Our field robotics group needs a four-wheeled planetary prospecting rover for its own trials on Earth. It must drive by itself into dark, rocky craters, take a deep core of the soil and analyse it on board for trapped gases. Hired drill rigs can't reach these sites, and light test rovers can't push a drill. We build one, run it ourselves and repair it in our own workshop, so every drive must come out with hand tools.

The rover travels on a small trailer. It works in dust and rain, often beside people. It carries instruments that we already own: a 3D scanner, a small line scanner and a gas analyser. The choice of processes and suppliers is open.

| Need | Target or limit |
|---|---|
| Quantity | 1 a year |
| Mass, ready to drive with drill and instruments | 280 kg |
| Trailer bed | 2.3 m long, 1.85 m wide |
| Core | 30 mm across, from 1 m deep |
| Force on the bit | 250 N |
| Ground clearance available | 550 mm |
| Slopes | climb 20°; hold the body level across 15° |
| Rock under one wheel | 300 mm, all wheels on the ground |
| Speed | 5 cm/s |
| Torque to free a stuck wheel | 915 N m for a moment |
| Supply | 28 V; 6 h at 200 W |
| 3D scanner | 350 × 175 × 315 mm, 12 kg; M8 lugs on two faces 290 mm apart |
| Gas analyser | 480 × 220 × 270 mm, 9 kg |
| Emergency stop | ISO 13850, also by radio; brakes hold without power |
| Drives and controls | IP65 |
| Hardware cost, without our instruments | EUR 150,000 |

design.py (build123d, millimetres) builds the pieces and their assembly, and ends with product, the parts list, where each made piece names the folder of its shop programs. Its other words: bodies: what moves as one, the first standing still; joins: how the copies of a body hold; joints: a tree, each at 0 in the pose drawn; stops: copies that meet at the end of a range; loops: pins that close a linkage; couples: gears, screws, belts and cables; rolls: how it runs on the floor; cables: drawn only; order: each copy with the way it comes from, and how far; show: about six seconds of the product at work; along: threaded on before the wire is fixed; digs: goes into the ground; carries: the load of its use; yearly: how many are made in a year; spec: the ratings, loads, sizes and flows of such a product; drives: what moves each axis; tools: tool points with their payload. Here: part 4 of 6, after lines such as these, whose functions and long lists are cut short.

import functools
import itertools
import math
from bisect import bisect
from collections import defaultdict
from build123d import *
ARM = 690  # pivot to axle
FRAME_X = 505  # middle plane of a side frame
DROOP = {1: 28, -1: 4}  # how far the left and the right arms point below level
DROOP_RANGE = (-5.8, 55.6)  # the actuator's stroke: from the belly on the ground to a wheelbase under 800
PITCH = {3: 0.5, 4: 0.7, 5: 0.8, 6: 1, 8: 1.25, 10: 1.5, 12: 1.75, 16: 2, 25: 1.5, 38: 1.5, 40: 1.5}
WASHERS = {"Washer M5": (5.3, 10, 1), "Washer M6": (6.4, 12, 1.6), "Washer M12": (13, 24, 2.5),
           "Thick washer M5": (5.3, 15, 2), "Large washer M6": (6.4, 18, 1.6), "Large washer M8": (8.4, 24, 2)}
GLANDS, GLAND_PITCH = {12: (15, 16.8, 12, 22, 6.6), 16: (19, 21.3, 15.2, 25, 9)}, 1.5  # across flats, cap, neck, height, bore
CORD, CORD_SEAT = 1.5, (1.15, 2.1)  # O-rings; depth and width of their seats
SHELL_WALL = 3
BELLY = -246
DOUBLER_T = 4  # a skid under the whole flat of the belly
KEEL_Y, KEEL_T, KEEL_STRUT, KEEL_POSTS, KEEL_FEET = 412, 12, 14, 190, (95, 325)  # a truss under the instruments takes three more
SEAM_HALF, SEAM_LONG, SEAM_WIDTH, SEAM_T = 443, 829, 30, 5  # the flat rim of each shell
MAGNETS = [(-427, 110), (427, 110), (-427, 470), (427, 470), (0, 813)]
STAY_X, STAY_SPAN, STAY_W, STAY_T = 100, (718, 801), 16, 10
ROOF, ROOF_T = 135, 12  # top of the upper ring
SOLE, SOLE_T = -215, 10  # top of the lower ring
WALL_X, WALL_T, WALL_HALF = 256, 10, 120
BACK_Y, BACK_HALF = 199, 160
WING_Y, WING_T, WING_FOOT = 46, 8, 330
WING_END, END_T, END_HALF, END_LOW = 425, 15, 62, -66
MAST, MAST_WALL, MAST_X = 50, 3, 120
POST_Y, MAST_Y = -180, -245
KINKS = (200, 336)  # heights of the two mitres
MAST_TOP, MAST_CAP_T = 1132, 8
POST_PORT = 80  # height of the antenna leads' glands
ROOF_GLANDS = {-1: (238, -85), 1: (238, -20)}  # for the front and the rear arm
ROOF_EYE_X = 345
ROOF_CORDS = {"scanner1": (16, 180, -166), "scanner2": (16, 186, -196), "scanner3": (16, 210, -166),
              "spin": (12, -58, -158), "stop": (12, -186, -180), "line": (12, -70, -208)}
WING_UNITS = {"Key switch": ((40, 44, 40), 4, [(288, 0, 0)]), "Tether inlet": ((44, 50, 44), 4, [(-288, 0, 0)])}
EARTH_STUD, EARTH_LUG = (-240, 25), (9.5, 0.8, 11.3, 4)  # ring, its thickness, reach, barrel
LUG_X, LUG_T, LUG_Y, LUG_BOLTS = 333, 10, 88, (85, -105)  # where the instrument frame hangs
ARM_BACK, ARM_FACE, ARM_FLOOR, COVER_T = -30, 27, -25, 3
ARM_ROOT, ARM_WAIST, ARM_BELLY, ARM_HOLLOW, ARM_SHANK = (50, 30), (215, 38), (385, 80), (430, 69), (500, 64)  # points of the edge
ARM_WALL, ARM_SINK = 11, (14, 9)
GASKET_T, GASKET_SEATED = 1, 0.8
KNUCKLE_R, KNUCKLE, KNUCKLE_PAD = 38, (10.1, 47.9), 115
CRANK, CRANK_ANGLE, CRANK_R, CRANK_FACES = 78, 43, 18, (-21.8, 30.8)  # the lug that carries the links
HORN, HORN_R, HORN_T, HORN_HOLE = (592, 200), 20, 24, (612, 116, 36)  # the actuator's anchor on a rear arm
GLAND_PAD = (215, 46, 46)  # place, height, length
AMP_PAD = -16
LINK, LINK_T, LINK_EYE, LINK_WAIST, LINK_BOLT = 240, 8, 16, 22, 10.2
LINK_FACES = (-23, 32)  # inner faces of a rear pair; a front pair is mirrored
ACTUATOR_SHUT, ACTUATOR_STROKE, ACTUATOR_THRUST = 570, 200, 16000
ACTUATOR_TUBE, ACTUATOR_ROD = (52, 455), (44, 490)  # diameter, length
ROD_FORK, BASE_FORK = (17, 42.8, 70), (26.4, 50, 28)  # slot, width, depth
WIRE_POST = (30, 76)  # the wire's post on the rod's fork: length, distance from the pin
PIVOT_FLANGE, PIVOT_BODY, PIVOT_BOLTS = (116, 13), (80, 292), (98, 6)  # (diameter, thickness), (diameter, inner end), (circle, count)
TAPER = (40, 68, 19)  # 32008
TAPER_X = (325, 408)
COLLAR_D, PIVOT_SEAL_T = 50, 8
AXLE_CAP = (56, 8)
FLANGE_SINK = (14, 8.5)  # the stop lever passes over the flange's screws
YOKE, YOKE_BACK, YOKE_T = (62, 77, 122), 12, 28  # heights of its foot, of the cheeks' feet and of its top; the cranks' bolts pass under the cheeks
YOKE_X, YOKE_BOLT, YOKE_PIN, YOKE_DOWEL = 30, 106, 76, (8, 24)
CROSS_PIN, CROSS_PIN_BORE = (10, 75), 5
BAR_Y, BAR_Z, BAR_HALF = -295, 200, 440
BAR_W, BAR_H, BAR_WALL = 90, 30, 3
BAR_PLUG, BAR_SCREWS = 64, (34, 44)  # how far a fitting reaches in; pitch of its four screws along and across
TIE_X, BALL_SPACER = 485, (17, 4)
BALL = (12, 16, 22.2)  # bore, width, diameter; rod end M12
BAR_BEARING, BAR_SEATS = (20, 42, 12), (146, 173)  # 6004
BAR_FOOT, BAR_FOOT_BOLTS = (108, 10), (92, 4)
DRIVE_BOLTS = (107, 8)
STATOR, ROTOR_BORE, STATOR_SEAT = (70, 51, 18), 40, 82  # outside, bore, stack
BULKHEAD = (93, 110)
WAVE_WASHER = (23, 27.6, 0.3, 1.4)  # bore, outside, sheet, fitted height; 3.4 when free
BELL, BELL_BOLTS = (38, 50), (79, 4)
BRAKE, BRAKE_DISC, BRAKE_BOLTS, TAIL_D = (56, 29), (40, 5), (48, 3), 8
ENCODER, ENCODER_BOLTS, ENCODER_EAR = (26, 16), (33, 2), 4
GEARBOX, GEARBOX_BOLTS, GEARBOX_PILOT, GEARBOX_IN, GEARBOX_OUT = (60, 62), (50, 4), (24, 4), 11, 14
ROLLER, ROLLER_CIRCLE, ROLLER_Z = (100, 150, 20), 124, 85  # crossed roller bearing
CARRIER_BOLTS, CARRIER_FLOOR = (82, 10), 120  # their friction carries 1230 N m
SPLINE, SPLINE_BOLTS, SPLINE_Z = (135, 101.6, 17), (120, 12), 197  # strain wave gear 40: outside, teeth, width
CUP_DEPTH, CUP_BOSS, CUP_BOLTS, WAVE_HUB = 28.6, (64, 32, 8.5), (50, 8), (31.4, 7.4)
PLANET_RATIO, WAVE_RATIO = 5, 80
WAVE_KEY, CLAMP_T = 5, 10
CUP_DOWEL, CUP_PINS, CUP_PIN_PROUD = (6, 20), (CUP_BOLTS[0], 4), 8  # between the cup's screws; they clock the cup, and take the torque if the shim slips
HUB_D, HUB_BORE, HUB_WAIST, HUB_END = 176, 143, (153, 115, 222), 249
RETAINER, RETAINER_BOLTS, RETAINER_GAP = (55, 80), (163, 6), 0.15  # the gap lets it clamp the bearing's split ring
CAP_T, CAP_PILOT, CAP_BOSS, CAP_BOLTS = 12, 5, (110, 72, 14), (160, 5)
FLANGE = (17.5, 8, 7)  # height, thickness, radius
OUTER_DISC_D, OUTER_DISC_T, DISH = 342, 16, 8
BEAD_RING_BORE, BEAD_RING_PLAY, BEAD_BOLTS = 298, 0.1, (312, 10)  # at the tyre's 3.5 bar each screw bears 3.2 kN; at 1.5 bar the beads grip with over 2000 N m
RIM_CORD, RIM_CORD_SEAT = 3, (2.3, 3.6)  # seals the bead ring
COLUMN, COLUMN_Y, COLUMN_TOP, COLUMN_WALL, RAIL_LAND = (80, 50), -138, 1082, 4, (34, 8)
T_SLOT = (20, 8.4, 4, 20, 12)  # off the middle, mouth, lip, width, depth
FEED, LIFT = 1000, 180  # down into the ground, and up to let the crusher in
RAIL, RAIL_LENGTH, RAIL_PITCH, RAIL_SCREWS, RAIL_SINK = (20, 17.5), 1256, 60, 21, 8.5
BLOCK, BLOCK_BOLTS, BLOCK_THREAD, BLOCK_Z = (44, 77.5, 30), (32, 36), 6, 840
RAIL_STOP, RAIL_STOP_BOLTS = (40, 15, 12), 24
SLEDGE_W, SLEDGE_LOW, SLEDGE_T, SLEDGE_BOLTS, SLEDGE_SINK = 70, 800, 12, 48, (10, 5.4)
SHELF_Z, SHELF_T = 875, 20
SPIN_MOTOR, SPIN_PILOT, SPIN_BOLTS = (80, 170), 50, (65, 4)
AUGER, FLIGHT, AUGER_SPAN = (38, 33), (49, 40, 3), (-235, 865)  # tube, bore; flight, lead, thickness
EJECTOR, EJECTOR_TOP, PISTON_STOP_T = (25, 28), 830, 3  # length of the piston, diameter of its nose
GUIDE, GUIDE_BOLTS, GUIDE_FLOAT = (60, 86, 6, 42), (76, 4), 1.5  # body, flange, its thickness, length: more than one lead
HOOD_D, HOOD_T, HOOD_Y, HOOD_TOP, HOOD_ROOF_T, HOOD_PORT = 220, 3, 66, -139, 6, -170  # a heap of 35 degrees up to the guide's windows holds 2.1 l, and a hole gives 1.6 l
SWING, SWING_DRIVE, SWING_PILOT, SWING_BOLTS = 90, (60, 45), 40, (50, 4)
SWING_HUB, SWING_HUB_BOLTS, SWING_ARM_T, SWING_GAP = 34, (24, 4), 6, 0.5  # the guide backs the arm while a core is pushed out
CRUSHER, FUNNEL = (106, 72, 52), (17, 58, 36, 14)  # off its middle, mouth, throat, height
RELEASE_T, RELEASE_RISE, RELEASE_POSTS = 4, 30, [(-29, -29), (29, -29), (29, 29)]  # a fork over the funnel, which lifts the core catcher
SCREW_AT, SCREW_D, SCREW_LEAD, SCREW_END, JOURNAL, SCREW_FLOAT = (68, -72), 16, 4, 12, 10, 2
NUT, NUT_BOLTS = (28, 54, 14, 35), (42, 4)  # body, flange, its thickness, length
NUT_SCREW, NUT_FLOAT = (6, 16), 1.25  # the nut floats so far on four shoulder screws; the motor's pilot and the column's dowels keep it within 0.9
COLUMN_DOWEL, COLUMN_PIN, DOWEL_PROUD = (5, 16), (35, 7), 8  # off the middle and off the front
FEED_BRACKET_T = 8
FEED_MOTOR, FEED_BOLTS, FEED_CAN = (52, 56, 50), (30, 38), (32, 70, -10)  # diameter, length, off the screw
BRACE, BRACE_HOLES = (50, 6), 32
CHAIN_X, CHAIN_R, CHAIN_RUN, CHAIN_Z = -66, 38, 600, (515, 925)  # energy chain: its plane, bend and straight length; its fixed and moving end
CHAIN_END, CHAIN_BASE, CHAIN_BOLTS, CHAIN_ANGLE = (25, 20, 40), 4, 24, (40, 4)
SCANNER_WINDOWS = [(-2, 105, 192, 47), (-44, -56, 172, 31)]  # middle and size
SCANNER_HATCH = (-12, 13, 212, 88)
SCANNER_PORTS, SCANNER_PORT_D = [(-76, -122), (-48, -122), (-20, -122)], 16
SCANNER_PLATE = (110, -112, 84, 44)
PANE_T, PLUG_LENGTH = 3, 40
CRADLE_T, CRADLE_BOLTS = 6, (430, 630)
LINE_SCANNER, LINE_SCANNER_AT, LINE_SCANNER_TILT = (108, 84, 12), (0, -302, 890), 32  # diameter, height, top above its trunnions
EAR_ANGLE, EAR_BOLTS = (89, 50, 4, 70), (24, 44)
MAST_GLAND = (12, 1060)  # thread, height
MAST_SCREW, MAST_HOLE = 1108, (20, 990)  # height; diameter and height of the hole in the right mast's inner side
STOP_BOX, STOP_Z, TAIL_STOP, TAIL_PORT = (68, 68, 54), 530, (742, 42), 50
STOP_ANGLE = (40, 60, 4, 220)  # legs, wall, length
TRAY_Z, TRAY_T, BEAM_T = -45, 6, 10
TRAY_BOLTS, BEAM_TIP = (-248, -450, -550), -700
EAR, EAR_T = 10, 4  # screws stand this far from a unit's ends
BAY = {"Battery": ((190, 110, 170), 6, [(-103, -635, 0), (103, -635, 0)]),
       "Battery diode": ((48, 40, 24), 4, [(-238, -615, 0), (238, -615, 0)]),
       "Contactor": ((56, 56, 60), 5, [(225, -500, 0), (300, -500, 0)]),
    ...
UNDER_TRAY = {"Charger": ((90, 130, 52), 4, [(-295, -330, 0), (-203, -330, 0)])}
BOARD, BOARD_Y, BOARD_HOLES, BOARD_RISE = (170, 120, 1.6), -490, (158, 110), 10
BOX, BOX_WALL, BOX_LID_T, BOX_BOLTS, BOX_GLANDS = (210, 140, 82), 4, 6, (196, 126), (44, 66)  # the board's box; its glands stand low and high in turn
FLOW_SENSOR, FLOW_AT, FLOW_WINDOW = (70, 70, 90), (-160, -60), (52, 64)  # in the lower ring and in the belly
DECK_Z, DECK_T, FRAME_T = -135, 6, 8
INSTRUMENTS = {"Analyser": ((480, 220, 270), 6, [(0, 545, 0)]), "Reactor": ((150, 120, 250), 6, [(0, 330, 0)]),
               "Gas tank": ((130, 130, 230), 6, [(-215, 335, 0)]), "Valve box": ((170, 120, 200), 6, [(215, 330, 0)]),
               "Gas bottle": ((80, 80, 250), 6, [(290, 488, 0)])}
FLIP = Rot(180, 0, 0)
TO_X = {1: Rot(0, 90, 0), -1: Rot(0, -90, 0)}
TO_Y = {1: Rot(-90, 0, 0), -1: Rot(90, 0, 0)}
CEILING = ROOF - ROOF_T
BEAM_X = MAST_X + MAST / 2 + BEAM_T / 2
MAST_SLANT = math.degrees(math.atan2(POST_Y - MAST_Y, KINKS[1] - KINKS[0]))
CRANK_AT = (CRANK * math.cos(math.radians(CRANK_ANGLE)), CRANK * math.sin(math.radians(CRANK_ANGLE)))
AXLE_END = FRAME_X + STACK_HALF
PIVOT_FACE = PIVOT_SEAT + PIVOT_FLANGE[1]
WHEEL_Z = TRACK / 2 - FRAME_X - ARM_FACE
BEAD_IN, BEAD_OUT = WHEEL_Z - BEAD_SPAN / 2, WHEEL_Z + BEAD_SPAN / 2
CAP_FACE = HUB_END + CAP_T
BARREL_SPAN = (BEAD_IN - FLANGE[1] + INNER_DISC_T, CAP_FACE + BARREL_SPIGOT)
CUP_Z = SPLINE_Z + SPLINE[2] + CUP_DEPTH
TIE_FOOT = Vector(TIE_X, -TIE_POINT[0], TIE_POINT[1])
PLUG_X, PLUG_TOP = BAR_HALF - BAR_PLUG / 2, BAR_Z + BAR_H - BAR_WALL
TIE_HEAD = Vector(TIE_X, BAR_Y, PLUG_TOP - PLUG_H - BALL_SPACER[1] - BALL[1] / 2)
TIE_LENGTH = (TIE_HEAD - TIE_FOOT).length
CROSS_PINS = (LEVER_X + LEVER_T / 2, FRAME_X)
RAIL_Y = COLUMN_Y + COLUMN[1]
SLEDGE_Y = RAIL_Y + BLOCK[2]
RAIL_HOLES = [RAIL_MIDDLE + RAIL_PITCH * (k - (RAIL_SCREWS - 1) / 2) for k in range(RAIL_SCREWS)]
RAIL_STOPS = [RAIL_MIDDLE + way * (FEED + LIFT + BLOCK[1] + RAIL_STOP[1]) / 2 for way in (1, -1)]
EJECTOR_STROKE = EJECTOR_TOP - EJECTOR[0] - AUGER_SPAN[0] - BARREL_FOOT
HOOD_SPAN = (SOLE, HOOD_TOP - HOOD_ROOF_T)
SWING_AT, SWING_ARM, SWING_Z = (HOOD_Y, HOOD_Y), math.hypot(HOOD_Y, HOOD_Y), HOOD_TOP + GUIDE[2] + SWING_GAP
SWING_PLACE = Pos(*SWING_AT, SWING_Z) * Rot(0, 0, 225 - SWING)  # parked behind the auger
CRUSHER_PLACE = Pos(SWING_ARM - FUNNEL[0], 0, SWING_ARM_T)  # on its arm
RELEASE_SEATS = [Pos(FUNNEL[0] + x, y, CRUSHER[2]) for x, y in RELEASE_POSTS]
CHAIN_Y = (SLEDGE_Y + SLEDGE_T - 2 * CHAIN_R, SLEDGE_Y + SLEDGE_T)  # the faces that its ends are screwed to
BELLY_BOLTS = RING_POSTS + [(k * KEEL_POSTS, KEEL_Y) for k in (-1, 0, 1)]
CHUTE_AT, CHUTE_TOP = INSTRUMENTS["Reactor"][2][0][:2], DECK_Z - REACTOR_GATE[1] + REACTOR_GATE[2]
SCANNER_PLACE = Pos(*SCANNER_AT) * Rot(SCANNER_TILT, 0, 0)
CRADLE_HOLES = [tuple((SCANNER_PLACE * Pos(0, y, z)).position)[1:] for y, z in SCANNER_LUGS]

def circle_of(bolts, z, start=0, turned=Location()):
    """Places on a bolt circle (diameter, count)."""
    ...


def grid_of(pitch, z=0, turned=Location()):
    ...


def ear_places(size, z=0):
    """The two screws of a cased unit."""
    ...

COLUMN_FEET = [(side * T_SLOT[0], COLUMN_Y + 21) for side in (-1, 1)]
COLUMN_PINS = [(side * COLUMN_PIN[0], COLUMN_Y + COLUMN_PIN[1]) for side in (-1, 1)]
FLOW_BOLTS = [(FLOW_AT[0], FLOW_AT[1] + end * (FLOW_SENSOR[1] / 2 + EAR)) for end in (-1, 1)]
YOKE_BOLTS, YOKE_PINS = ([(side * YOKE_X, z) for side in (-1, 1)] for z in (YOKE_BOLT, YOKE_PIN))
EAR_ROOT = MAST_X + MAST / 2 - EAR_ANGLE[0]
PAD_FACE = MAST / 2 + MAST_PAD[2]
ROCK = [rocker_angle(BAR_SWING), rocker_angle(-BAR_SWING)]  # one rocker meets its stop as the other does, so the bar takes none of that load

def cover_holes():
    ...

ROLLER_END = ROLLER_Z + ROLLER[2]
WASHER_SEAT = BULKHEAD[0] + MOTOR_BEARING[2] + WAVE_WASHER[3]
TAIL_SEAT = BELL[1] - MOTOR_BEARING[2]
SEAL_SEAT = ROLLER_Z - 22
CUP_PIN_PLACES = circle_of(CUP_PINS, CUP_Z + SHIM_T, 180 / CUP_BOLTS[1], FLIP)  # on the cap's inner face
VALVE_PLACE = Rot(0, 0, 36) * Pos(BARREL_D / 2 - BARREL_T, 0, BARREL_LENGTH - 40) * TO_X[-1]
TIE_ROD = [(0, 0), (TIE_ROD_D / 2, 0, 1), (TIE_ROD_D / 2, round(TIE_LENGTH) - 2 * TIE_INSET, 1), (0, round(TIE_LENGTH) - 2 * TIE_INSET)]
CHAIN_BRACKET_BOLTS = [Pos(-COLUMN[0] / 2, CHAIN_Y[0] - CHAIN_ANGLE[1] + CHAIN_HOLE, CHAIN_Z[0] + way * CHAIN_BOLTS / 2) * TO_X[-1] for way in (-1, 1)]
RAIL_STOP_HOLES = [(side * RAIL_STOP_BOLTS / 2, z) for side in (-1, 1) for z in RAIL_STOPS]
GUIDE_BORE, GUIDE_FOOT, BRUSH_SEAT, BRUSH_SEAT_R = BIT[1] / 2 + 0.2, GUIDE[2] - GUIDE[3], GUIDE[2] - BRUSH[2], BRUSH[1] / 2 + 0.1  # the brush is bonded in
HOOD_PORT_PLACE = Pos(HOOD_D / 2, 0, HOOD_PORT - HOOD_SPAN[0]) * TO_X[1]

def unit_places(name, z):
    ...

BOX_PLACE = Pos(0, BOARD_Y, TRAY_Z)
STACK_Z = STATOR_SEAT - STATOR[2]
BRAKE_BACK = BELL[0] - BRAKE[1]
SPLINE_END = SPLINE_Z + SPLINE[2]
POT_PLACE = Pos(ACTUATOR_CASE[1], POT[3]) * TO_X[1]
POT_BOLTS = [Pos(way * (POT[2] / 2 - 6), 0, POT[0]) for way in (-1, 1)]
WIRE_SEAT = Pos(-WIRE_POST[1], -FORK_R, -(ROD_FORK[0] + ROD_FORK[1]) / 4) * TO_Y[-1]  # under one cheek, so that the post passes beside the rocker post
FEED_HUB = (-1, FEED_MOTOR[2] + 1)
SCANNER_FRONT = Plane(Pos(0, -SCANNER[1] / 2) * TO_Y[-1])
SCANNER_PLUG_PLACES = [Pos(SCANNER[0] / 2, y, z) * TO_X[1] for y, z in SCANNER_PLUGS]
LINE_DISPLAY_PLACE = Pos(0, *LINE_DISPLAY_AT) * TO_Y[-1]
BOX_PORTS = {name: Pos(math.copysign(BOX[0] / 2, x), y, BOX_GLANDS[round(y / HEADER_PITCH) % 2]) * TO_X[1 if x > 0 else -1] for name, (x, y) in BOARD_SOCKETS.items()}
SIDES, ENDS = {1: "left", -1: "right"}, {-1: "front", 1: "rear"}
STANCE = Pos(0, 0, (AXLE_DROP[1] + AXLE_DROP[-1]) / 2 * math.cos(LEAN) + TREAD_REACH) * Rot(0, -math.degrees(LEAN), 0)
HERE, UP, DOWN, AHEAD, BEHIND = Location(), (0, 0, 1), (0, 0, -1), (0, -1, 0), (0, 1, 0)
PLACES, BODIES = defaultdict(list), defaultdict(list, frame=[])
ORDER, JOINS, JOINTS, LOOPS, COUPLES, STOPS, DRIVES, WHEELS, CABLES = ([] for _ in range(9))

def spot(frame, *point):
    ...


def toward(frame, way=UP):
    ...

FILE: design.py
def pointing(start, end, z):
    return Plane(start, x_dir=end - start, z_dir=z).location


def level(z):
    return Pos(0, 0, z)


def joint(name, kind, on, frame, span=None, axis=UP, moves=None, **more):
    JOINTS.append({"name": name, "type": kind, "on": on, "moves": moves or name, "at": spot(frame), "axis": toward(frame, axis), **({"range": span} if span else {}), **more})


class Bench:
    """A group that is built step by step, in a frame of its own."""

    def __init__(self, name, body, frame=HERE, steps=None):
        self.name, self.body, self.frame, self.steps = name, body, frame, [] if steps is None else steps

    def copy(self, name, place=HERE, body=None, join=None):
        PLACES[name].append(STANCE * self.frame * place)
        copy = f"{name}-{len(PLACES[name])}"
        BODIES[body or self.body].append(copy)
        if join:
            JOINS.append([copy, *join])
        return copy

    def step(self, copies, way=None, travel=300):
        self.steps.append({"put": copies, **({"from": toward(self.frame, way), "travel": travel} if way else {})})
        return copies

    def put(self, name, place=HERE, way=None, travel=300, body=None, join=None):
        return self.step([self.copy(name, place, body, join)], way, travel)[0]

    def screw_in(self, name, places, travel=100, body=None, join=None):
        """Each copy comes along its own axis; those that come the same way share a step."""
        ways = defaultdict(list)
        for place in places:
            ways[tuple(round(c, 6) for c in (place * level(1)).position - place.position)].append(self.copy(name, place, body, join))
        return [copy for way, copies in ways.items() for copy in self.step(copies, way, travel)]

    def along(self, *moves):
        """The last step's way in is several straight moves, given from its place outward."""
        self.steps[-1]["path"] = [toward(self.frame, move) for move in moves]

    def take(self, group, way=None, travel=400):
        ORDER.append({"group": group.name, "steps": group.steps})
        self.step([f"@{group.name}"], way, travel)


def weld(bench, name, place, way, *to, travel=300):
    copy = bench.put(name, place, way, travel)
    JOINS.extend([copy, other, "weld"] for other in to)
    return copy


def build_chassis(rover):
    sole = rover.put("Lower ring", level(SOLE - SOLE_T))
    walls = [weld(rover, "Side wall", Plane((side * WALL_X, 0, SOLE), (0, side, 0), (side, 0, 0)).location, UP, sole) for side in SIDES]
    walls.append(weld(rover, "Back wall", Plane((0, BACK_Y, SOLE), (-1, 0, 0), BEHIND).location, UP, sole))
    for side, wall in zip(SIDES, walls[:2]):
        wings = [weld(rover, "Wing plate", Plane((0, end * (WING_Y + WING_T / 2) + side * WING_T / 2, 0), (side, 0, 0), (0, -side, 0)).location, UP, sole, wall) for end in ENDS]
        walls += [*wings, weld(rover, "Wing end", Plane((side * (WING_END - END_T), 0, 0), (0, side, 0), (side, 0, 0)).location, (side, 0, 0), *wings)]
        weld(rover, "Frame lug", Pos(side * (LUG_X + LUG_T / 2) - LUG_T / 2, 0) * Plane.YZ.location, BEHIND, wings[1])
    hood = weld(rover, "Spoil hood", Pos(0, HOOD_Y, HOOD_SPAN[0]), UP, sole)
    weld(rover, "Hood roof", level(HOOD_SPAN[1]), UP, hood)
    roof = weld(rover, "Upper ring", level(CEILING), UP, *walls)
    # The seats of the pivots and of the drill are cut at this stage, before the masts go in
    for side, word in SIDES.items():
        post = weld(rover, "Mast post", Pos(side * MAST_X, POST_Y), UP, sole, roof, travel=500)
        weld(rover, "Tray beam", Pos(side * BEAM_X - BEAM_T / 2, 0) * Plane.YZ.location, AHEAD, post)
        knee = weld(rover, "Mast knee", Pos(side * MAST_X, POST_Y, KINKS[0]) * Rot(MAST_SLANT, 0, 0), UP, post)
        mast = weld(rover, f"{word.title()} mast", Pos(side * MAST_X, MAST_Y), UP, knee)
        weld(rover, "Mast cap", Pos(side * MAST_X, MAST_Y, MAST_TOP), UP, mast)
        for z in CRADLE_BOLTS:
            weld(rover, "Crush tube", Pos(side * MAST_X, MAST_Y, z) * TO_X[side], (side, 0, 0), mast)
        weld(rover, "Mast pad", Pos(side * MAST_X, MAST_Y - MAST / 2, LINE_SCANNER_AT[2]) * TO_Y[-1], AHEAD, mast)
    rover.screw_in("Cable gland M12", [Pos(side * MAST_X, POST_Y - MAST / 2, POST_PORT) * TO_Y[-1] for side in SIDES], 40)
    for size in GLANDS:
        rover.screw_in(f"Cable gland M{size}", [Pos(x, y, ROOF) for d, x, y in ROOF_CORDS.values() if d == size], 40)
    rover.screw_in("Conduit fitting", [Pos(side * x, y, ROOF) for side in SIDES for x, y in ROOF_GLANDS.values()])
    rover.screw_in("Eye bolt M12", [Pos(side * ROOF_EYE_X, 0, ROOF) * Rot(0, 0, 90) for side in SIDES])
    rover.screw_in("Cable gland M12", [Pos(0, HOOD_Y, HOOD_SPAN[0]) * HOOD_PORT_PLACE], 40)
    rover.screw_in("Dowel 5x16", [Pos(x, y, SOLE + DOWEL_PROUD - COLUMN_DOWEL[1]) for x, y in COLUMN_PINS], join=(sole, "press"))


def build_drive(name, frame):
    """Motor, brake, encoder and both gear stages, with the hub."""
    wheel, wave, rotor = f"{name} wheel", f"{name} wave generator", f"{name} rotor"
    drive = Bench(f"{name} drive", f"{name} arm", frame)
    housing = drive.put("Motor housing")
    drive.put("Wave washer", level(WASHER_SEAT - WAVE_WASHER[3]), DOWN)  # preloads both motor bearings with 40 N
    stack = drive.copy("Motor stack", join=(housing, "glue"))
    heads = [drive.copy("Motor winding", place, join=(stack, "glue")) for place in (level(STATOR_SEAT), level(STACK_Z) * FLIP)]  # potted by the motor's maker
    drive.step([stack, *heads, drive.copy("Motor Hall board", join=(heads[1], "glue"))], DOWN)

    spindle = Bench(f"{name} spindle", rotor, frame)
    shaft = spindle.put("Rotor shaft")
    magnets = spindle.put("Motor rotor", HERE, DOWN, join=(shaft, "glue"))
    for z, way in ((BULKHEAD[0], UP), (TAIL_SEAT, DOWN)):
        spindle.step([spindle.copy("Motor bearing inner ring", level(z), join=(shaft, "press")), spindle.copy("Motor bearing outer ring", level(z), drive.body)], way)
    drive.take(spindle, DOWN)
    drive.put("End bell", HERE, DOWN)
    drive.screw_in("Screw M4x20", circle_of(BELL_BOLTS, BELL[0], 45, FLIP))
    drive.step([drive.copy("Brake body"), drive.copy("Brake rotor", body=rotor, join=(shaft, "glue"))], DOWN)
    drive.screw_in("Screw M3x35", circle_of(BRAKE_BOLTS, BRAKE_BACK, 0, FLIP))
    drive.step([drive.copy("Encoder housing"), drive.copy("Encoder disc", body=rotor, join=(shaft, "glue"))], DOWN)
    drive.screw_in("Screw M3x10", circle_of(ENCODER_BOLTS, BRAKE_BACK - ENCODER_EAR, 90, FLIP))

    seal = Bench(f"{name} seal", wheel, frame)
    seal.put("Hub seal", level(SEAL_SEAT), UP, join=(seal.put("Seal ring"), "press"))
    drive.take(seal, UP)
    drive.step([drive.copy("Output bearing inner ring", level(ROLLER_Z)), drive.copy("Output bearing outer ring", level(ROLLER_Z), wheel)], UP)
    drive.put("Bearing shim", level(ROLLER_END), UP)
    carrier = Bench(f"{name} first stage", drive.body, frame)
    carrier.put("Gear carrier")
    gearbox = carrier.step([carrier.copy("Gearbox housing"), carrier.copy("Gearbox input", body=rotor), carrier.copy("Gearbox output", body=wave)], UP)
    carrier.screw_in("Screw M5x20", circle_of(GEARBOX_BOLTS, BULKHEAD[1], 45, FLIP))
    drive.take(carrier, UP)
    drive.screw_in("Screw M8x25", circle_of(CARRIER_BOLTS, CARRIER_FLOOR), 150)
    drive.put("Circular spline", HERE, UP)
    drive.screw_in("Screw M6x30", circle_of(SPLINE_BOLTS, SPLINE_END))
    generator = drive.put("Wave generator", HERE, UP, body=wave)
    drive.put("Large washer M6", level(SPLINE_END), UP, body=wave)
    drive.screw_in("Screw M6x16", [level(SPLINE_END + WASHERS["Large washer M6"][2])], body=wave)  # the key takes the torque
    drive.put("Bearing O-ring", level(RETAINER[1] + CORD_SEAT[1] / 2), UP, body=wheel)
    drive.put("Wheel hub", HERE, UP, body=wheel)
    drive.screw_in("Screw M6x40", circle_of(RETAINER_BOLTS, RETAINER[0], 0, FLIP), body=wheel)

    output = Bench(f"{name} output", wheel, frame)
    cap = output.put("Hub cap")
    output.screw_in("Cup dowel", [place * level(CUP_PIN_PROUD - CUP_DOWEL[1]) for place in CUP_PIN_PLACES], join=(cap, "press"))
    output.put("Cap O-ring", level(HUB_END - CORD_SEAT[1] / 2), DOWN)
    output.put("Friction shim", HERE, DOWN)
    flexspline = output.put("Flexspline", HERE, DOWN)
    output.put("Clamp ring", level(CUP_Z - CUP_BOSS[2] - CLAMP_T), DOWN)
    output.screw_in("Screw M6x35", circle_of(CUP_BOLTS, CAP_FACE))
    drive.take(output, UP)
    drive.screw_in("Screw M6x25", circle_of(CAP_BOLTS, CAP_FACE, 36), body=wheel)

    for body in (wheel, wave, rotor):
        JOINTS.append({"name": body, "type": "hinge", "on": drive.body, "moves": body, "at": spot(frame, 0, 0, WHEEL_Z), "axis": toward(HERE, (1, 0, 0))})
    COUPLES.append({"follows": wave, "drive": wheel, "ratio": -WAVE_RATIO, "between": [generator, flexspline], "unit": True})
    COUPLES.append({"follows": rotor, "drive": wave, "ratio": PLANET_RATIO, "between": gearbox[1:], "unit": True})
    # The amplifier gives 5 A for good and 20 A for 2 s: 0.76 and 3.05 N m at the motor, at 75% efficiency 229 and 915 at the wheel, under the gear's momentary 980.
    # The gear sets the rated torque. The brake holds 400 N m; a slope of 30 degrees asks 120.
    DRIVES.append({"joint": wheel, "by": [stack, magnets], "rated": 206, "peak": 915, "speed": 11, "brake": True})
    return drive


def build_wheel(name, frame):
    wheel = Bench(f"{name} tyre and rim", f"{name} wheel", frame)
    disc = wheel.put("Inner disc", level(BEAD_IN - FLANGE[1]))
    barrel = weld(wheel, "Rim barrel", level(BARREL_SPAN[0]), UP, disc)  # all round and airtight, from inside the barrel
    weld(wheel, "Outer disc", level(CAP_FACE), UP, barrel)  # likewise, on the disc's ledge
    valve = level(BARREL_SPAN[0]) * VALVE_PLACE
    wheel.put("Tyre valve", valve, tuple(valve.position - (valve * level(1)).position), 40, join=(barrel, "press"))
    tyre = wheel.put("Tyre", frame.inverse() * Pos((frame * level(WHEEL_Z)).position) * TO_X[1], UP)
    wheel.put("Rim O-ring", level(BEAD_OUT - RIM_CORD_SEAT[1] / 2), UP)
    wheel.put("Bead ring", level(BEAD_OUT + FLANGE[1]) * Rot(0, 180, 0), UP)
    wheel.screw_in("Screw M8x20", circle_of(BEAD_BOLTS, BEAD_OUT + FLANGE[1], 18))
    WHEELS.append([wheel.body, tyre])
    return wheel


def arm_frame(side, end):
    droop = math.radians(DROOP[side])
    return Plane((side * FRAME_X, 0, 0), (0, end * math.cos(droop), -math.sin(droop)), (end, 0, 0)).location


def outward(side, end):
    """Turns an arm's Z outward."""
    return HERE if side == end else FLIP


def drive_frame(side, end):
    return arm_frame(side, end) * outward(side, end) * Pos(ARM, 0, ARM_FACE)


def apex_height(droop):
    turn = math.radians(CRANK_ANGLE - droop)
    return CRANK * math.sin(turn) + math.sqrt(LINK ** 2 - (CRANK * math.cos(turn)) ** 2)


def apex(side):
    return Vector(side * FRAME_X, 0, apex_height(DROOP[side]))


def fitting_place(side, end):
    """On its arm; an elbow leans inboard."""
    return Pos(*GLAND_PAD[:2]) * TO_Y[1] * Rot(0, 0, 90 * side * end)


def actuator_frame(side):
    return pointing((arm_frame(side, 1) * Pos(*HORN)).position, apex(side), (-1, 0, 0))


def actuator_length(side):
    return (apex(side) - actuator_frame(side).position).length


def build_arm(side, end):
    name, hand = f"{SIDES[side]} {ENDS[end]}", side * end
    bench, out = Bench(f"{name} leg", f"{name} arm", arm_frame(side, end)), outward(side, end)
    link = bench.put(f"{name.capitalize()} arm")
    seats = [("Bush 40 x 16", Pos(), [side * z for z in KNUCKLE]), ("Bush 16 x 12", Pos(*CRANK_AT), [side * z for z in CRANK_FACES])]
    for bush, place, faces in seats + [("Bush 16 x 12", Pos(*HORN), (-HORN_T / 2, HORN_T / 2))] * (end > 0):
        bench.screw_in(bush, [place * level(max(faces)), place * level(min(faces)) * FLIP], join=(link, "press"))
    bench.screw_in("Conduit elbow" if end > 0 else "Conduit fitting", [fitting_place(side, end)])
    amplifier = out * Pos(ARM_BELLY[0], 0, AMP_PAD) * Rot(0, 0, 90)
    bench.put("Amplifier", amplifier, (0, 0, hand))
    bench.screw_in("Screw M4x10", [amplifier * ear for ear in ear_places(BAY["Amplifier"][0], EAR_T)])
    bench.take(build_drive(name, drive_frame(side, end)), (0, 0, hand))
    bench.screw_in("Screw M8x65", [out * Pos(ARM, 0) * bolt for bolt in circle_of(DRIVE_BOLTS, ARM_BACK + ARM_SINK[1], 22.5, FLIP)], 120)
    for piece, z in (("Arm gasket", ARM_FACE), ("Arm cover", ARM_FACE + GASKET_SEATED)):  # once the leads are plugged in, these slide in under the hub
        bench.put(piece, out * level(z))
        bench.along((0, 0, 30 * hand), (-60, 0, 0), (0, 0, 300 * hand))
    bench.screw_in("Button screw M4x10", [out * Pos(x, y, ARM_FACE + GASKET_SEATED + COVER_T) for x, y in cover_holes()])
    joint(bench.body, "hinge", f"{SIDES[side]} rocker", bench.frame, [droop - DROOP[side] for droop in DROOP_RANGE], DOWN)
    return bench

def build_side(rover, side):
    word, out, inward = SIDES[side], (side, 0, 0), (-side, 0, 0)
    rocker, slider, case, rod = (f"{word} {part}" for part in ("rocker", "slider", "actuator", "actuator rod"))
    pivot = Bench(f"{word} pivot", "frame", Plane((0, 0, 0), (0, side, 0), out).location)
    outer, inner = level(TAPER_X[1]), level(TAPER_X[0] + TAPER[2]) * FLIP
    housing = pivot.put("Pivot housing")
    for place, way in ((outer, UP), (inner, DOWN)):  # the cups go into the bare housing, which stands on the anvil
        pivot.put("Pivot bearing cup", place, way, join=(housing, "press"))
    spindle = Bench(f"{word} axle", rocker, pivot.frame)
    axle = spindle.put("Pivot axle")
    spindle.put("Pivot bearing cone", outer, DOWN, join=(axle, "press"))
    pivot.take(spindle, UP)
    pivot.put("Pivot bearing cone", inner, DOWN, body=rocker)
    pivot.put("Pivot locknut", level(TAPER_X[0]) * FLIP, DOWN, body=rocker)
    pivot.put("Pivot seal", level(PIVOT_FACE - 0.5) * FLIP, UP, join=(housing, "press"))  # over a sleeve that covers the axle's shoulder and cross holes
    pivot.put("Pivot end cover", level(PIVOT_BODY[1] + PIVOT_SEAL_T + 0.5) * FLIP, DOWN, join=(housing, "press"))
    rover.take(pivot, out)
    rover.screw_in("Screw M8x16", [pivot.frame * bolt for bolt in circle_of(PIVOT_BOLTS, PIVOT_FACE - FLANGE_SINK[1])])
    seat = pivot.frame * level(WING_END)
    yoke = rover.put("Stop yoke", seat, out)
    rover.screw_in("Screw M8x16", [seat * Pos(x, y, YOKE_BACK - FLANGE_SINK[1]) for x, y in YOKE_BOLTS])
    rover.screw_in("Dowel 8x24", [seat * Pos(x, y, YOKE_BACK - 1 - YOKE_DOWEL[1]) for x, y in YOKE_PINS], join=(yoke, "press"))

    def pinned(piece, place, x):
        """Slides it onto the axle, and drives its cross pin in from the rear."""
        copy = rover.put(piece, place, out, body=rocker)
        pin = rover.put("Cross pin", Pos(side * x, -CROSS_PIN[1] / 2) * TO_Y[1], BEHIND, 100, rocker)
        JOINS.extend([pin, other, "press"] for other in (copy, axle))
        return copy

    lever = pinned("Stop lever", Pos(side * CROSS_PINS[0], 0) * Plane.YZ.location, CROSS_PINS[0])
    # Passive. A rock of a wheel's height asks 16 degrees; beyond that, or when the rover is lifted, the lever meets its yoke
    joint(rocker, "hinge", "frame", Pos(side * FRAME_X, 0), ROCK, (1, 0, 0))
    STOPS.extend({"joint": rocker, "at": at, "between": [lever, yoke]} for at in ROCK)

    upright = Plane((side * FRAME_X, 0, 0), AHEAD, (-1, 0, 0)).location
    rover.take(build_arm(side, -1), out)
    pinned("Rocker post", upright, CROSS_PINS[1])
    rover.take(build_arm(side, 1), out)
    rover.put("Axle cap", pivot.frame * level(AXLE_END), out, body=rocker)
    rover.screw_in("Eye bolt M16", [pivot.frame * level(AXLE_END + AXLE_CAP[1]) * Rot(0, 0, 90)], body=rocker)
    block = rover.put("Slider", upright * Pos(0, apex(side).Z), out, body=slider)
    joint(slider, "slide", rocker, Pos(apex(side)), sorted(apex_height(droop) - apex(side).Z for droop in DROOP_RANGE))

    actuator, length = Bench(f"{word} actuator unit", case, actuator_frame(side)), actuator_length(side)
    unit = actuator.step([actuator.copy("Actuator case"), actuator.copy("Actuator rod", Pos(length, 0), rod)])
    actuator.put("String potentiometer", POT_PLACE, (1, 0, 0))
    actuator.screw_in("Screw M4x45", [POT_PLACE * bolt for bolt in POT_BOLTS])
    anchor = Pos(length, 0) * WIRE_SEAT
    actuator.screw_in(f"Standoff M6x{WIRE_POST[0]}", [anchor], body=rod)
    actuator.screw_in("Screw M6x10", [anchor * level(WIRE_POST[0])], body=rod)  # it clamps the wire's eye, which is left out
    rover.take(actuator, UP)
    base = Pos(actuator.frame.position)
    rover.screw_in("Shoulder screw 16x50", [base * TO_X[side] * level(-BASE_FORK[1] / 2)], body=case)
    rover.put("Washer M12", base * TO_X[-side] * level(BASE_FORK[1] / 2), inward, 40, case)
    rover.screw_in("Lock nut M12", [base * TO_X[-side] * level(BASE_FORK[1] / 2 + WASHERS["Washer M12"][2])], 40, case)
    stroke = [ACTUATOR_SHUT - length, ACTUATOR_SHUT + ACTUATOR_STROKE - length]
    joint(case, "hinge", f"{word} rear arm", actuator.frame)
    joint(f"{word} spread", "slide", case, actuator.frame * Pos(ACTUATOR_TUBE[1], 0), stroke, (1, 0, 0), rod)
    STOPS.extend({"joint": f"{word} spread", "at": at, "between": unit} for at in stroke)
    DRIVES.append({"joint": f"{word} spread", "by": unit, "rated": ACTUATOR_THRUST, "peak": ACTUATOR_THRUST, "speed": 5, "brake": True})
    pin = {"at": spot(Pos(apex(side))), "axis": toward(HERE, out)}
    LOOPS.append({"between": [rod, slider], **pin})

    links = {end: pointing((arm_frame(side, end) * Pos(*CRANK_AT)).position, apex(side), out) for end in ENDS}
    for end in ENDS:
        rover.put("Link sleeve", links[end] * level(min(end * z for z in LINK_FACES)), out, body=f"{word} {ENDS[end]} link")
    for face, end in sorted(((end * z, end) for z in LINK_FACES for end in ENDS), key=lambda pair: abs(pair[0])):
        link = Bench(f"{word} link {face}", f"{word} {ENDS[end]} link", links[end] * level(face) * (HERE if face > 0 else FLIP))
        link.put("Bush 16 x 9", Pos(LINK, 0) * FLIP, DOWN, join=(link.put("Spread link"), "press"))
        if face > 0:
            rover.take(link, out, 100)
        else:  # down past the stop yoke, then onto its sleeve
            rover.take(link)
            rover.along((-side * 5, 0, 0), (0, 0, 400))
    for end in ENDS:
        body, (low, high) = f"{word} {ENDS[end]} link", sorted(end * z for z in LINK_FACES)
        rover.screw_in("Screw M10x90", [links[end] * level(high + LINK_T)], 120, body)
        rover.screw_in("Lock nut M10", [links[end] * level(low - LINK_T) * FLIP], 22, body)
        joint(body, "hinge", f"{word} {ENDS[end]} arm", links[end])
        LOOPS.append({"between": [body, slider], **pin})
    reach = LINK_FACES[1] + LINK_T
    rover.screw_in("Shoulder screw 16x80", [Pos(apex(side)) * TO_X[side] * level(-reach)], 120, slider, (block, "glue"))  # with retaining compound
    rover.put("Washer M12", Pos(apex(side)) * TO_X[-side] * level(reach), inward, 40, slider)
    rover.screw_in("Lock nut M12", [Pos(apex(side)) * TO_X[-side] * level(reach + WASHERS["Washer M12"][2])], 40, slider)


def build_differencing(rover):
    bar, centre = "differencing bar", Pos(0, BAR_Y)
    pivot = Bench("bar pivot", "frame", centre)
    post = pivot.put("Bar post")

    def bearing(z, way):
        return pivot.step([pivot.copy("Bar bearing outer ring", level(z), join=(post, "press")), pivot.copy("Bar bearing inner ring", level(z), bar)], way)[1]

    upper = bearing(BAR_SEATS[1], UP)
    stub = pivot.put("Bar stub", HERE, UP, body=bar)  # a tube through the empty lower seat backs the upper inner ring
    lower = bearing(BAR_SEATS[0], DOWN)  # pressed on both rings at once, with stub and post on the anvil
    JOINS.extend([stub, ring, "press"] for ring in (upper, lower))
    pivot.put("Large washer M8", level(BAR_SEATS[0]) * FLIP, DOWN, body=bar)
    pivot.screw_in("Screw M8x16", [level(BAR_SEATS[0] - WASHERS["Large washer M8"][2]) * FLIP], body=bar)
    rover.take(pivot, AHEAD)
    rover.screw_in("Screw M6x20", [centre * bolt for bolt in circle_of(BAR_FOOT_BOLTS, ROOF + BAR_FOOT[1], 45)])
    beam = Bench("bar", bar, centre)
    beam.put("Differencing bar", level(BAR_Z + BAR_H / 2))
    beam.put("Bar core", level(PLUG_TOP), (1, 0, 0), 600)
    for side in SIDES:
        beam.put("Bar end", Pos(side * PLUG_X, 0, PLUG_TOP) * Rot(0, 0, 90 - 90 * side), (side, 0, 0))
    beam.screw_in("Screw M6x20", [Pos(side * PLUG_X, 0) * bolt for side in SIDES for bolt in grid_of(BAR_SCREWS, BAR_Z + BAR_H)])
    rover.take(beam, AHEAD)
    rover.screw_in("Screw M6x40", [centre * bolt for bolt in grid_of(BAR_SCREWS, BAR_Z + BAR_H)], body=bar)
    joint(bar, "hinge", "frame", centre * level(BAR_Z))

    for side, word in SIDES.items():
        foot, head = (Vector(side * p.X, p.Y, p.Z) for p in (TIE_FOOT, TIE_HEAD))
        tie, rocker = Bench(f"{word} tie", f"{word} tie rod", Plane(foot, x_dir=(1, 0, 0), z_dir=head - foot).location), f"{word} rocker"
        balls = [(Pos(foot) * TO_X[-side], rocker), (Pos(head) * FLIP, bar)]
        start = (TIE_LENGTH - TIE_ROD[2][1]) / 2
        tie.put("Tie rod", level(start))
        for eye, way, (ball, body) in zip((FLIP * Rot(0, 0, 90), level(TIE_LENGTH)), (DOWN, UP), balls):
            end = Bench(f"{word} rod end on {body}", tie.body, tie.frame * eye)
            end.step([end.copy("Rod end"), end.copy("Rod end ball", end.frame.inverse() * ball, body)])
            end.put("Jam nut M12", level(-start), DOWN)
            tie.take(end, way, 100)
        rover.put("Ball spacer", balls[0][0] * level(-BALL[1] / 2 - BALL_SPACER[1]), (-side, 0, 0), 40, rocker)
        rover.put("Ball spacer", balls[1][0] * level(-BALL[1] / 2 - BALL_SPACER[1]), DOWN, 40, bar)
        rover.take(tie, (-side, 0, 0), 40)
        for (ball, body), screw in zip(balls, ("Screw M12x35", "Screw M12x40")):
            rover.screw_in(screw, [ball * level(BALL[1] / 2)], 45, body)
        joint(tie.body, "ball", rocker, Pos(foot), [-13, 13], (1, 0, 0))
        LOOPS.append({"between": [tie.body, bar], "type": "ball", "at": spot(Pos(head)), "axis": toward(HERE)})


def build_transfer(rover):
    """The crusher on its arm, and the drive that hangs under the hood's roof."""
    seat = Pos(*SWING_AT, HOOD_SPAN[1])
    hub = seat * Rot(0, 0, 225 - SWING)
    unit = rover.step([rover.copy("Swing drive", seat), rover.copy("Swing drive hub", hub, "transfer arm")], DOWN)
    rover.screw_in("Screw M4x12", [seat * bolt for bolt in circle_of(SWING_BOLTS, HOOD_ROOF_T)], 400)
    rover.put("Transfer arm", SWING_PLACE, UP, 400, "transfer arm")
    rover.screw_in("Screw M4x12", [SWING_PLACE * bolt for bolt in circle_of(SWING_HUB_BOLTS, SWING_ARM_T)], 400, "transfer arm")
    crusher = Bench("crusher group", "transfer arm", SWING_PLACE * CRUSHER_PLACE)
    crusher.put("Crusher")
    crusher.screw_in(f"Standoff M6x{RELEASE_RISE}", RELEASE_SEATS)
    crusher.put("Release fork", Pos(FUNNEL[0], 0, CRUSHER[2] + RELEASE_RISE), UP)
    crusher.screw_in("Screw M6x12", [post * level(RELEASE_RISE + RELEASE_T) for post in RELEASE_SEATS])
    rover.take(crusher)
    rover.along((0, 0, 20), (0, -40, 0), (0, 0, 400))
    rover.screw_in("Screw M4x10", [crusher.frame * ear for ear in ear_places(CRUSHER, EAR_T)], 400, "transfer arm")
    joint("transfer swing", "hinge", "frame", seat, [0, SWING], moves="transfer arm", after={"drill feed": -LIFT})
    DRIVES.append({"joint": "transfer swing", "by": unit, "rated": 6, "peak": 12, "speed": 90})


def chain_end(bench, index):
    place = Pos(CHAIN_X, CHAIN_Y[index], CHAIN_Z[index]) * TO_Y[1]
    bench.put("Chain end", place, BEHIND, 30)
    bench.screw_in("Screw M4x10", [place * Pos(0, way * CHAIN_BOLTS / 2, CHAIN_BASE) for way in (-1, 1)], 40)


def build_drill(rover):
    gear = rover.step([rover.copy("Feed motor", Pos(*SCREW_AT, SOLE)), rover.copy("Feed motor hub", Pos(*SCREW_AT, SOLE), "feed screw")], UP, 400)
    rover.screw_in("Screw M5x20", [Pos(*SCREW_AT) * bolt for bolt in grid_of(FEED_BOLTS, SOLE - SOLE_T, FLIP)])
    guide = Bench("guide", "frame", level(HOOD_TOP))
    bush = guide.put("Auger guide")
    guide.step([guide.copy("Brush back", level(BRUSH_SEAT), join=(bush, "glue")), guide.copy("Brush bristles", level(BRUSH_SEAT))], UP)
    rover.take(guide, UP)
    drill = Bench("drill", "frame")
    drill.put("Drill column", Pos(0, COLUMN_Y))
    slots = [Pos(side * T_SLOT[0], COLUMN_Y, ROOF + BRACE_HOLES) * TO_Y[-1] for side in SIDES]
    drill.step([drill.copy("Slot nut M8", slot * level(-T_SLOT[2]) * Rot(0, 0, 90)) for slot in slots], UP, 1000)
    _, carriage = drill.step([drill.copy("Guide rail", Pos(0, RAIL_Y)), drill.copy("Guide carriage", Pos(0, RAIL_Y, BLOCK_Z), "sledge")], BEHIND)
    for hidden in (False, True):
        drill.screw_in("Screw M5x16", [Pos(0, RAIL_Y + RAIL[1] - RAIL_SINK, z) * TO_Y[1] for z in RAIL_HOLES if (abs(z - BLOCK_Z) < BLOCK[1] / 2) == hidden])
    drill.steps[-1]["aside"] = {carriage: toward(HERE, (0, 0, -BLOCK[1]))}  # the last screw lies under it
    stops = drill.screw_in("Rail stop", [Pos(0, RAIL_Y, z) * TO_Y[1] for z in RAIL_STOPS])
    drill.screw_in("Screw M5x20", [Pos(x, RAIL_Y + RAIL_STOP[2], z) * TO_Y[1] for x, z in RAIL_STOP_HOLES])
    drill.put("Chain bracket", Pos(-COLUMN[0] / 2, CHAIN_Y[0] - CHAIN_ANGLE[1], CHAIN_Z[0]) * Rot(0, 0, 90), (-1, 0, 0))
    drill.screw_in("Screw M5x10", [bolt * level(CHAIN_ANGLE[1]) for bolt in CHAIN_BRACKET_BOLTS])
    chain_end(drill, 0)
    sledge, deck = Bench("sledge group", "sledge"), SHELF_Z + SHELF_T
    sledge.put("Sledge shelf", level(SHELF_Z))
    sledge.put("Sledge plate", Plane((0, SLEDGE_Y, 0), (-1, 0, 0), BEHIND).location, AHEAD)
    sledge.screw_in("Screw M6x25", [Pos(side * SLEDGE_BOLTS / 2, SLEDGE_Y, SHELF_Z + SHELF_T / 2) * TO_Y[-1] for side in SIDES])
    chain_end(sledge, 1)
    nut = sledge.put("Lead nut", Pos(*SCREW_AT, SHELF_Z) * FLIP, DOWN)
    shoulders = [Pos(*SCREW_AT) * bolt for bolt in circle_of(NUT_BOLTS, SHELF_Z, 45, FLIP)]
    sledge.screw_in("Washer M6", [place * level(NUT_SCREW[1] - WASHERS["Washer M6"][2]) for place in shoulders])
    sledge.screw_in("Shoulder screw 6x16", shoulders)
    drill.take(sledge, BEHIND)
    drill.screw_in("Screw M5x12", [Pos(0, SLEDGE_Y + SLEDGE_T - SLEDGE_SINK[1], BLOCK_Z) * TO_Y[1] * bolt for bolt in grid_of(BLOCK_BOLTS)], body="sledge")
    spin = drill.step([drill.copy("Spin motor", level(deck), "sledge"), drill.copy("Spin shaft", level(deck), "auger")], UP)
    drill.screw_in("Screw M6x30", circle_of(SPIN_BOLTS, SHELF_Z, 0, FLIP), body="sledge")
    drill.screw_in("Ejector winch", [level(deck + SPIN_MOTOR[1])], body="sledge")
    tip = level(AUGER_SPAN[0])
    barrel, strip, ring, ejector = drill.step([drill.copy("Core barrel", body="auger"), drill.copy("Auger flight", body="auger"), drill.copy("Piston stop", tip, "auger"),
                                               drill.copy("Core ejector", body="core ejector")], DOWN)
    JOINS.append([strip, barrel, "weld"])  # by the auger's maker
    bit = drill.step([drill.copy(name, tip, "auger") for name in ("Core bit", "Core catcher")], DOWN)
    screw = drill.put("Lead screw", Pos(*SCREW_AT), UP, 1400, "feed screw")
    feed = Bench("feed head", "frame")
    feed.put("Bush 10 x 7", Pos(*SCREW_AT, COLUMN_TOP) * FLIP, DOWN, 100, join=(feed.put("Feed bracket", level(COLUMN_TOP)), "press"))
    drill.take(feed, UP)
    drill.screw_in("Screw M8x25", [Pos(x, y, COLUMN_TOP + FEED_BRACKET_T) for x, y in COLUMN_FEET])
    rover.take(drill, UP, 1500)
    rover.screw_in("Screw M8x30", [Pos(x, y, SOLE - SOLE_T) * FLIP for x, y in COLUMN_FEET])
    foot = Pos(*SCREW_AT, SOLE + FEED_HUB[0]) * FLIP
    rover.put("Large washer M6", foot, DOWN, 100, "feed screw")
    rover.screw_in("Screw M6x16", [foot * level(WASHERS["Large washer M6"][2])], body="feed screw")
    rover.put("Column brace", Plane((0, COLUMN_Y, ROOF), AHEAD, (-1, 0, 0)).location, UP)
    rover.screw_in("Screw M8x16", [slot * level(BRACE[1]) for slot in slots])
    rover.screw_in("Screw M8x16", [Pos(side * T_SLOT[0], COLUMN_Y - BRACE_HOLES, ROOF + BRACE[1]) for side in SIDES])
    seats = circle_of(GUIDE_BOLTS, HOOD_SPAN[1], 45, FLIP)
    rover.screw_in("Thick washer M5", seats, 150)
    rover.screw_in("Screw M5x14", [seat * level(WASHERS["Thick washer M5"][2]) for seat in seats], 150)
    joint("drill feed", "slide", "frame", Pos(0, RAIL_Y, BLOCK_Z), [-LIFT, FEED], DOWN, "sledge")
    STOPS.extend({"joint": "drill feed", "at": at, "between": [carriage, stop]} for at, stop in zip((-LIFT, FEED), stops))
    joint("drill spin", "hinge", "sledge", level(deck), None, DOWN, "auger")
    joint("feed screw", "hinge", "frame", Pos(*SCREW_AT, SOLE))
    joint("core ejector", "slide", "auger", level(EJECTOR_TOP), [0, EJECTOR_STROKE], DOWN)
    STOPS.extend({"joint": "core ejector", "at": at, "between": [ejector, stop]} for at, stop in ((0, barrel), (EJECTOR_STROKE, ring)))
    COUPLES.append({"follows": "feed screw", "drive": "drill feed", "ratio": 360 / SCREW_LEAD, "between": [screw, nut], "unit": True})
    DRIVES.append({"joint": "drill feed", "by": gear, "rated": 500, "peak": 800, "speed": 6, "brake": True})
    DRIVES.append({"joint": "drill spin", "by": spin, "rated": 50, "peak": 75, "speed": 180})
    DRIVES.append({"joint": "core ejector", "by": [barrel, ejector], "rated": 450, "peak": 510, "speed": 20, "brake": True})  # 6 bar on its 33 mm bore; the winch's worm holds it
    return [*bit, barrel, strip, ring, ejector]


def bolt_down(bench, table, z):
    for name, (size, screw, _) in table.items():
        places = unit_places(name, z)
        bench.screw_in(name, places, 300)
        bench.screw_in(f"Screw M{screw}x10", [place * ear for place in places for ear in ear_places(size, EAR_T)], 300)


EARTH_PLACE = Pos(*EARTH_STUD, ROOF) * Rot(0, 0, 90)


def build_bays(rover):
    bolt_down(rover, WING_UNITS, ROOF)
    rover.put("Earth lug", EARTH_PLACE, UP)
    rover.put("Washer M5", EARTH_PLACE * level(EARTH_LUG[1]), UP)
    rover.screw_in("Screw M5x12", [EARTH_PLACE * level(EARTH_LUG[1] + WASHERS["Washer M5"][2])])
    rover.put("Ground-speed sensor", Pos(*FLOW_AT, SOLE), UP, 600)
    rover.screw_in("Screw M4x10", [Pos(x, y, SOLE + EAR_T) for x, y in FLOW_BOLTS], 600)
    tray = Bench("avionics", "frame")
    tray.put("Avionics tray", level(TRAY_Z - TRAY_T))
    bolt_down(tray, BAY, TRAY_Z)
    bolt_down(tray, UNDER_TRAY, TRAY_Z - TRAY_T)
    box = Bench("power box", "frame", BOX_PLACE)
    box.put("Board box")
    box.put("Power board", level(BOARD_RISE), UP)
    box.screw_in("Screw M3x8", grid_of(BOARD_HOLES, BOARD_RISE + BOARD[2]))
    box.screw_in("Cable gland M16", BOX_PORTS.values(), 40)
    box.put("Board box lid", level(BOX[2]), UP)
    box.screw_in("Screw M4x16", grid_of(BOX_BOLTS, BOX[2] + BOX_LID_T))
    tray.take(box, UP)
    tray.screw_in("Screw M5x10", [BOX_PLACE * ear for ear in ear_places(BOX, EAR_T)], 300)
    rover.take(tray, AHEAD, 700)
    rover.screw_in("Screw M5x16", [Pos(side * BEAM_X, y, TRAY_Z) for side in SIDES for y in TRAY_BOLTS])
    payload = Bench("instrument package", "frame")
    deck = payload.put("Instrument deck", level(DECK_Z - DECK_T))
    for side in SIDES:
        weld(payload, "Instrument frame", Pos(side * (LUG_X + LUG_T + FRAME_T / 2) - FRAME_T / 2, 0) * Plane.YZ.location, UP, deck)
    weld(payload, "Deck keel", Pos(0, KEEL_Y) * Plane.XZ.location, DOWN, deck)
    bolt_down(payload, INSTRUMENTS, DECK_Z)
    payload.put("Sample chute", Pos(*CHUTE_AT), DOWN)
    rover.take(payload, BEHIND, 800)
    rover.screw_in("Screw M10x35", [Pos(side * (LUG_X + LUG_T + FRAME_T), LUG_Y, z) * TO_X[side] for side in SIDES for z in LUG_BOLTS])
    rover.screw_in("Lock nut M10", [Pos(side * LUG_X, LUG_Y, z) * TO_X[-side] for side in SIDES for z in LUG_BOLTS], 30)


LINE_SCANNER_PLACE = Pos(*LINE_SCANNER_AT) * Rot(LINE_SCANNER_TILT, 0, 0)


def stop_station(rover, place, washer=0):
    ears = [place * ear for ear in ear_places(STOP_BOX, EAR_T)]
    rover.step([rover.copy(name, place) for name in ("Stop box", "Stop button")], (place * level(1)).position - place.position)
    if washer:
        rover.screw_in("Washer M5", ears)
    rover.screw_in("Screw M5x10", [ear * level(washer) for ear in ears])


def build_masts(rover):
    scanner, face = Bench("scanner", "frame"), SCANNER_PLACE * SCANNER_FRONT.location
    names = ("Scanner window", "Scanner camera window", "Scanner hatch", "Scanner service plate", *["Scanner port"] * len(SCANNER_PORTS))
    panes = [scanner.copy(name, face * Pos(x, z, -PANE_T - 2)) for name, (x, z, *_) in zip(names, (*SCANNER_WINDOWS, SCANNER_HATCH, SCANNER_PLATE, *SCANNER_PORTS))]
    scanner.step([scanner.copy("Scanner housing", SCANNER_PLACE), *panes, *(scanner.copy("Scanner plug", SCANNER_PLACE * plug) for plug in SCANNER_PLUG_PLACES)])
    cheek = MAST_X + MAST / 2 + CRADLE_T
    for side in SIDES:
        scanner.put("Scanner cradle", Pos(side * (cheek - CRADLE_T / 2) - CRADLE_T / 2, 0) * Plane.YZ.location, (side, 0, 0))
    scanner.screw_in("Screw M8x20", [Pos(side * cheek, y, z) * TO_X[side] for side in SIDES for y, z in CRADLE_HOLES])
    rover.take(scanner, AHEAD)
    rover.screw_in("Screw M8x70", [Pos(side * cheek, MAST_Y, z) * TO_X[side] for side in SIDES for z in CRADLE_BOLTS])
    rover.screw_in("Lock nut M8", [Pos(side * (MAST_X - MAST / 2), MAST_Y, z) * TO_X[-side] for side in SIDES for z in CRADLE_BOLTS], 40)
    for side in SIDES:
        rover.put("Scanner ear", Plane((side * EAR_ROOT, MAST_Y - PAD_FACE, LINE_SCANNER_AT[2]), (side, 0, 0), (0, 0, -side)).location, AHEAD)
    rover.screw_in("Screw M5x12", [Pos(side * MAST_X, MAST_Y - PAD_FACE, LINE_SCANNER_AT[2]) * TO_Y[-1] * bolt for side in SIDES for bolt in grid_of(EAR_BOLTS, EAR_ANGLE[2])])
    rover.step([*(rover.copy(name, LINE_SCANNER_PLACE) for name in ("Line scanner body", "Line scanner head")),
                rover.copy("Line scanner display", LINE_SCANNER_PLACE * LINE_DISPLAY_PLACE)], AHEAD)
    rover.screw_in("Screw M6x16", [LINE_SCANNER_PLACE * TO_X[side] * level(EAR_ROOT + EAR_ANGLE[2]) for side in SIDES], 120)
    rover.put("Disc antenna", Pos(-MAST_X, MAST_Y, MAST_TOP + MAST_CAP_T), UP)
    rover.step([rover.copy(name, Pos(MAST_X, MAST_Y, MAST_TOP + MAST_CAP_T)) for name in ("Whip antenna base", "Whip antenna rod")], UP)
    rover.screw_in("Cable gland M12", [Pos(-MAST_X, MAST_Y - MAST / 2, MAST_GLAND[1]) * TO_Y[-1]], 40)
    rover.screw_in("Button screw M4x10", [Pos(side * MAST_X, MAST_Y - MAST / 2, MAST_SCREW) * TO_Y[-1] for side in SIDES])
    stop_station(rover, Plane((-cheek, MAST_Y, STOP_Z), BEHIND, (-1, 0, 0)).location, WASHERS["Washer M5"][2])


def build_shells(rover):
    def rim(bench, shell, end, z, way):
        place = Rot(0, 0, 90 - 90 * end) * level(z)
        flange = bench.put("Seam flange", place, way, join=(shell, "glue"))
        return bench.step([bench.copy("Magnet", place * Pos(*at), join=(flange, "glue")) for at in MAGNETS], way, 50)

    belly = Bench("belly", "frame")
    tub = belly.put("Underbody")
    belly.put("Belly doubler", level(BELLY - DOUBLER_T), DOWN, join=(tub, "glue"))
    belly.screw_in("Belly post", [Pos(*at, BELLY + SHELL_WALL) for at in BELLY_BOLTS], 400, join=(tub, "glue"))
    for foam, at in (("Hood skirt", (0, HOOD_Y)), ("Chute collar", CHUTE_AT)):
        belly.put(foam, Pos(*at, BELLY + SHELL_WALL), UP, 400, join=(tub, "glue"))
    lower = {end: rim(belly, tub, end, -SEAM_T, UP) for end in ENDS}
    rover.take(belly, DOWN)
    rover.screw_in("Countersunk screw M6x35", [Pos(*at, BELLY - DOUBLER_T) * FLIP for at in BELLY_BOLTS])
    for (end, word), floor, lengths in zip(ENDS.items(), (TRAY_Z, DECK_Z), ((30,), (60, 60))):
        stays = [Rot(0, 0, 90 - 90 * end) * Pos(side * STAY_X, 0) for side in SIDES]
        for k, length in enumerate(lengths):
            rover.screw_in(f"Standoff M6x{length}", [stay * Pos(0, STAY_SPAN[0], floor + k * length) for stay in stays])
        for stay in stays:
            copy = rover.put("Rim stay", stay * level(-SEAM_T - STAY_T))
            rover.along((0, -18 * end, 0), (0, 0, 300))
            rover.put("Dowel 6x20", stay * Pos(0, STAY_SPAN[1], -SEAM_T - STAY_T), UP, join=(copy, "press"))
        if end < 0:
            rover.screw_in("Screw M6x20", [stay * Pos(0, STAY_SPAN[0], -SEAM_T) for stay in stays])
        else:
            rover.put("Stop bracket", Plane((0, TAIL_STOP[0], -SEAM_T), AHEAD, (-1, 0, 0)).location, UP)
            rover.screw_in("Screw M6x25", [stay * Pos(0, STAY_SPAN[0], STOP_ANGLE[2] - SEAM_T) for stay in stays])
            stop_station(rover, Plane((0, *TAIL_STOP), DOWN, BEHIND).location)
        lid = Bench(f"{word} lid", "frame")
        JOINS.extend([a, b, "magnet"] for a, b in zip(rim(lid, lid.put(f"{word.title()} shell"), end, 0, DOWN), lower[end]))
        rover.take(lid)
        rover.along((0, 0, SEAM_T + 1), (0, 900 * end, 0))


ROVER = Bench("rover", "frame", steps=ORDER)
build_chassis(ROVER)
build_transfer(ROVER)
AUGER_COPIES = build_drill(ROVER)
build_bays(ROVER)
for side in SIDES:
    build_side(ROVER, side)
build_differencing(ROVER)
build_masts(ROVER)
for side, end in itertools.product(SIDES, ENDS):
    name, frame = f"{SIDES[side]} {ENDS[end]}", drive_frame(side, end)
    ROVER.take(build_wheel(name, frame), (side, 0, 0))
    ROVER.screw_in("Screw M8x35", [frame * bolt for bolt in circle_of(CAP_BOLTS, BEAD_OUT - DISH)], body=f"{name} wheel")
build_shells(ROVER)


# ==== The list of pieces ====

def made(maker, material, finish):
    return maker, {"folder": maker.__name__.removeprefix("make_"), "material": material, "finish": finish}


def standard(name, maker, *sizes, **more):
    return functools.partial(maker, *sizes), {"bought": name, **more}


def bought(name, material, finish, grams, maker, *sizes, **more):
    return standard(name, maker, *sizes, material=material, finish=finish, grams=grams, **more)


def threads(d, depth, places, male=False, pitch=None):
    """Threads that run down from each place."""
    return [{"male": male, "d": d, "pitch": pitch or PITCH[d], "from": list(place.position), "to": list((place * level(-depth)).position)} for place in places]


PLATE, TUBE, ALLOY, SHEET = "aluminium 6061-T6", "aluminium 6063-T6", "aluminium 7075-T6", "aluminium 5052-H32"
BRIGHT, ANODISED, BLACK, SHELL_PAINT, MAST_GREY = "aluminium", "#1c1d20 anodised", "#1c1d20 paint", "#3a3d42 paint", "#b4bac2 paint"
MOTOR = "frameless brushless motor 70 x 18, 48 V 8.2 A, 1.25 N m, 3.5 N m peak, Hall board"
WAVE_GEAR = f"strain wave reducer, cup set size 40 with Oldham hub, {WAVE_RATIO} to 1, 206 N m rated, 980 N m momentary"
PLANETS = f"planetary gearbox 60, {PLANET_RATIO} to 1, 16 N m"
OUTPUT_BEARING = "crossed roller bearing 100 x 150 x 20, split outer ring, 50.9 kN"
HOLDING_BRAKE = "spring-applied brake 1 N m, 48 V 9 W, bore 8 with flat, 56 x 29"
KIT_ENCODER = "optical kit encoder 26, 1000 lines, 5 V"
ACTUATOR = f"linear actuator 24 V 10 A, {ACTUATOR_THRUST} N, 5 mm/s, stroke {ACTUATOR_STROKE}, ball screw with load brake, end switches, IP66"
TAPER_BEARING = "taper roller bearing 32008, 40 x 68 x 19"
TIE_END = "lined rod end with male M12 stud, 13 degrees of tilt, 19 kN"
PROFILE_RAIL = f"profile rail and carriage 20, standard, {RAIL_LENGTH} long, 17.8 kN"
SPIN_GEAR = "hollow-shaft planetary gear motor 80 with rotary union, brushless 24 V 200 W, 50 N m, 30 rpm, IP65"
FEED_GEAR = "worm gear motor 24 V 25 W, 1.5 N m, 90 rpm, hollow shaft 12 with flat, 1500 N axial, encoder, IP65"

SWING_SERVO = "geared servo actuator 60 with output flange, 24 V 3 A, 6 N m, 15 rpm, absolute encoder, CAN, IP65"
FEED_SCREW = "lead screw Tr16 x 4 with machined ends and floating flanged bronze nut"
CORE_AUGER = "coring auger 50 for a core 30 x 1000, thread M38 x 1.5 for the bit, with pneumatic ejector cylinder, 6 bar"
CORE_BIT = "dry core bit 50 x 30 with six carbide teeth and wedge core catcher, M38 x 1.5"
RING_BRUSH = "inward ring brush 66 x 38 x 4, nylon bristles"
TRIDAR = "TriDAR triangulating lidar 28 V 70 W"
LINE_LIDAR = "laser line scanner 24 V 4 W, 270 degrees"
WHIP_AERIAL = "whip antenna 2.4 GHz 9 dBi, stud mount"
STOP_STATION = "emergency stop station 68 x 68 with lugs, 40 mm head, 2 NC, IP66"
POWER_BOX = "polycarbonate enclosure 210 x 140 x 88 with lugs and gasket, tapped for 14 glands, IP66"
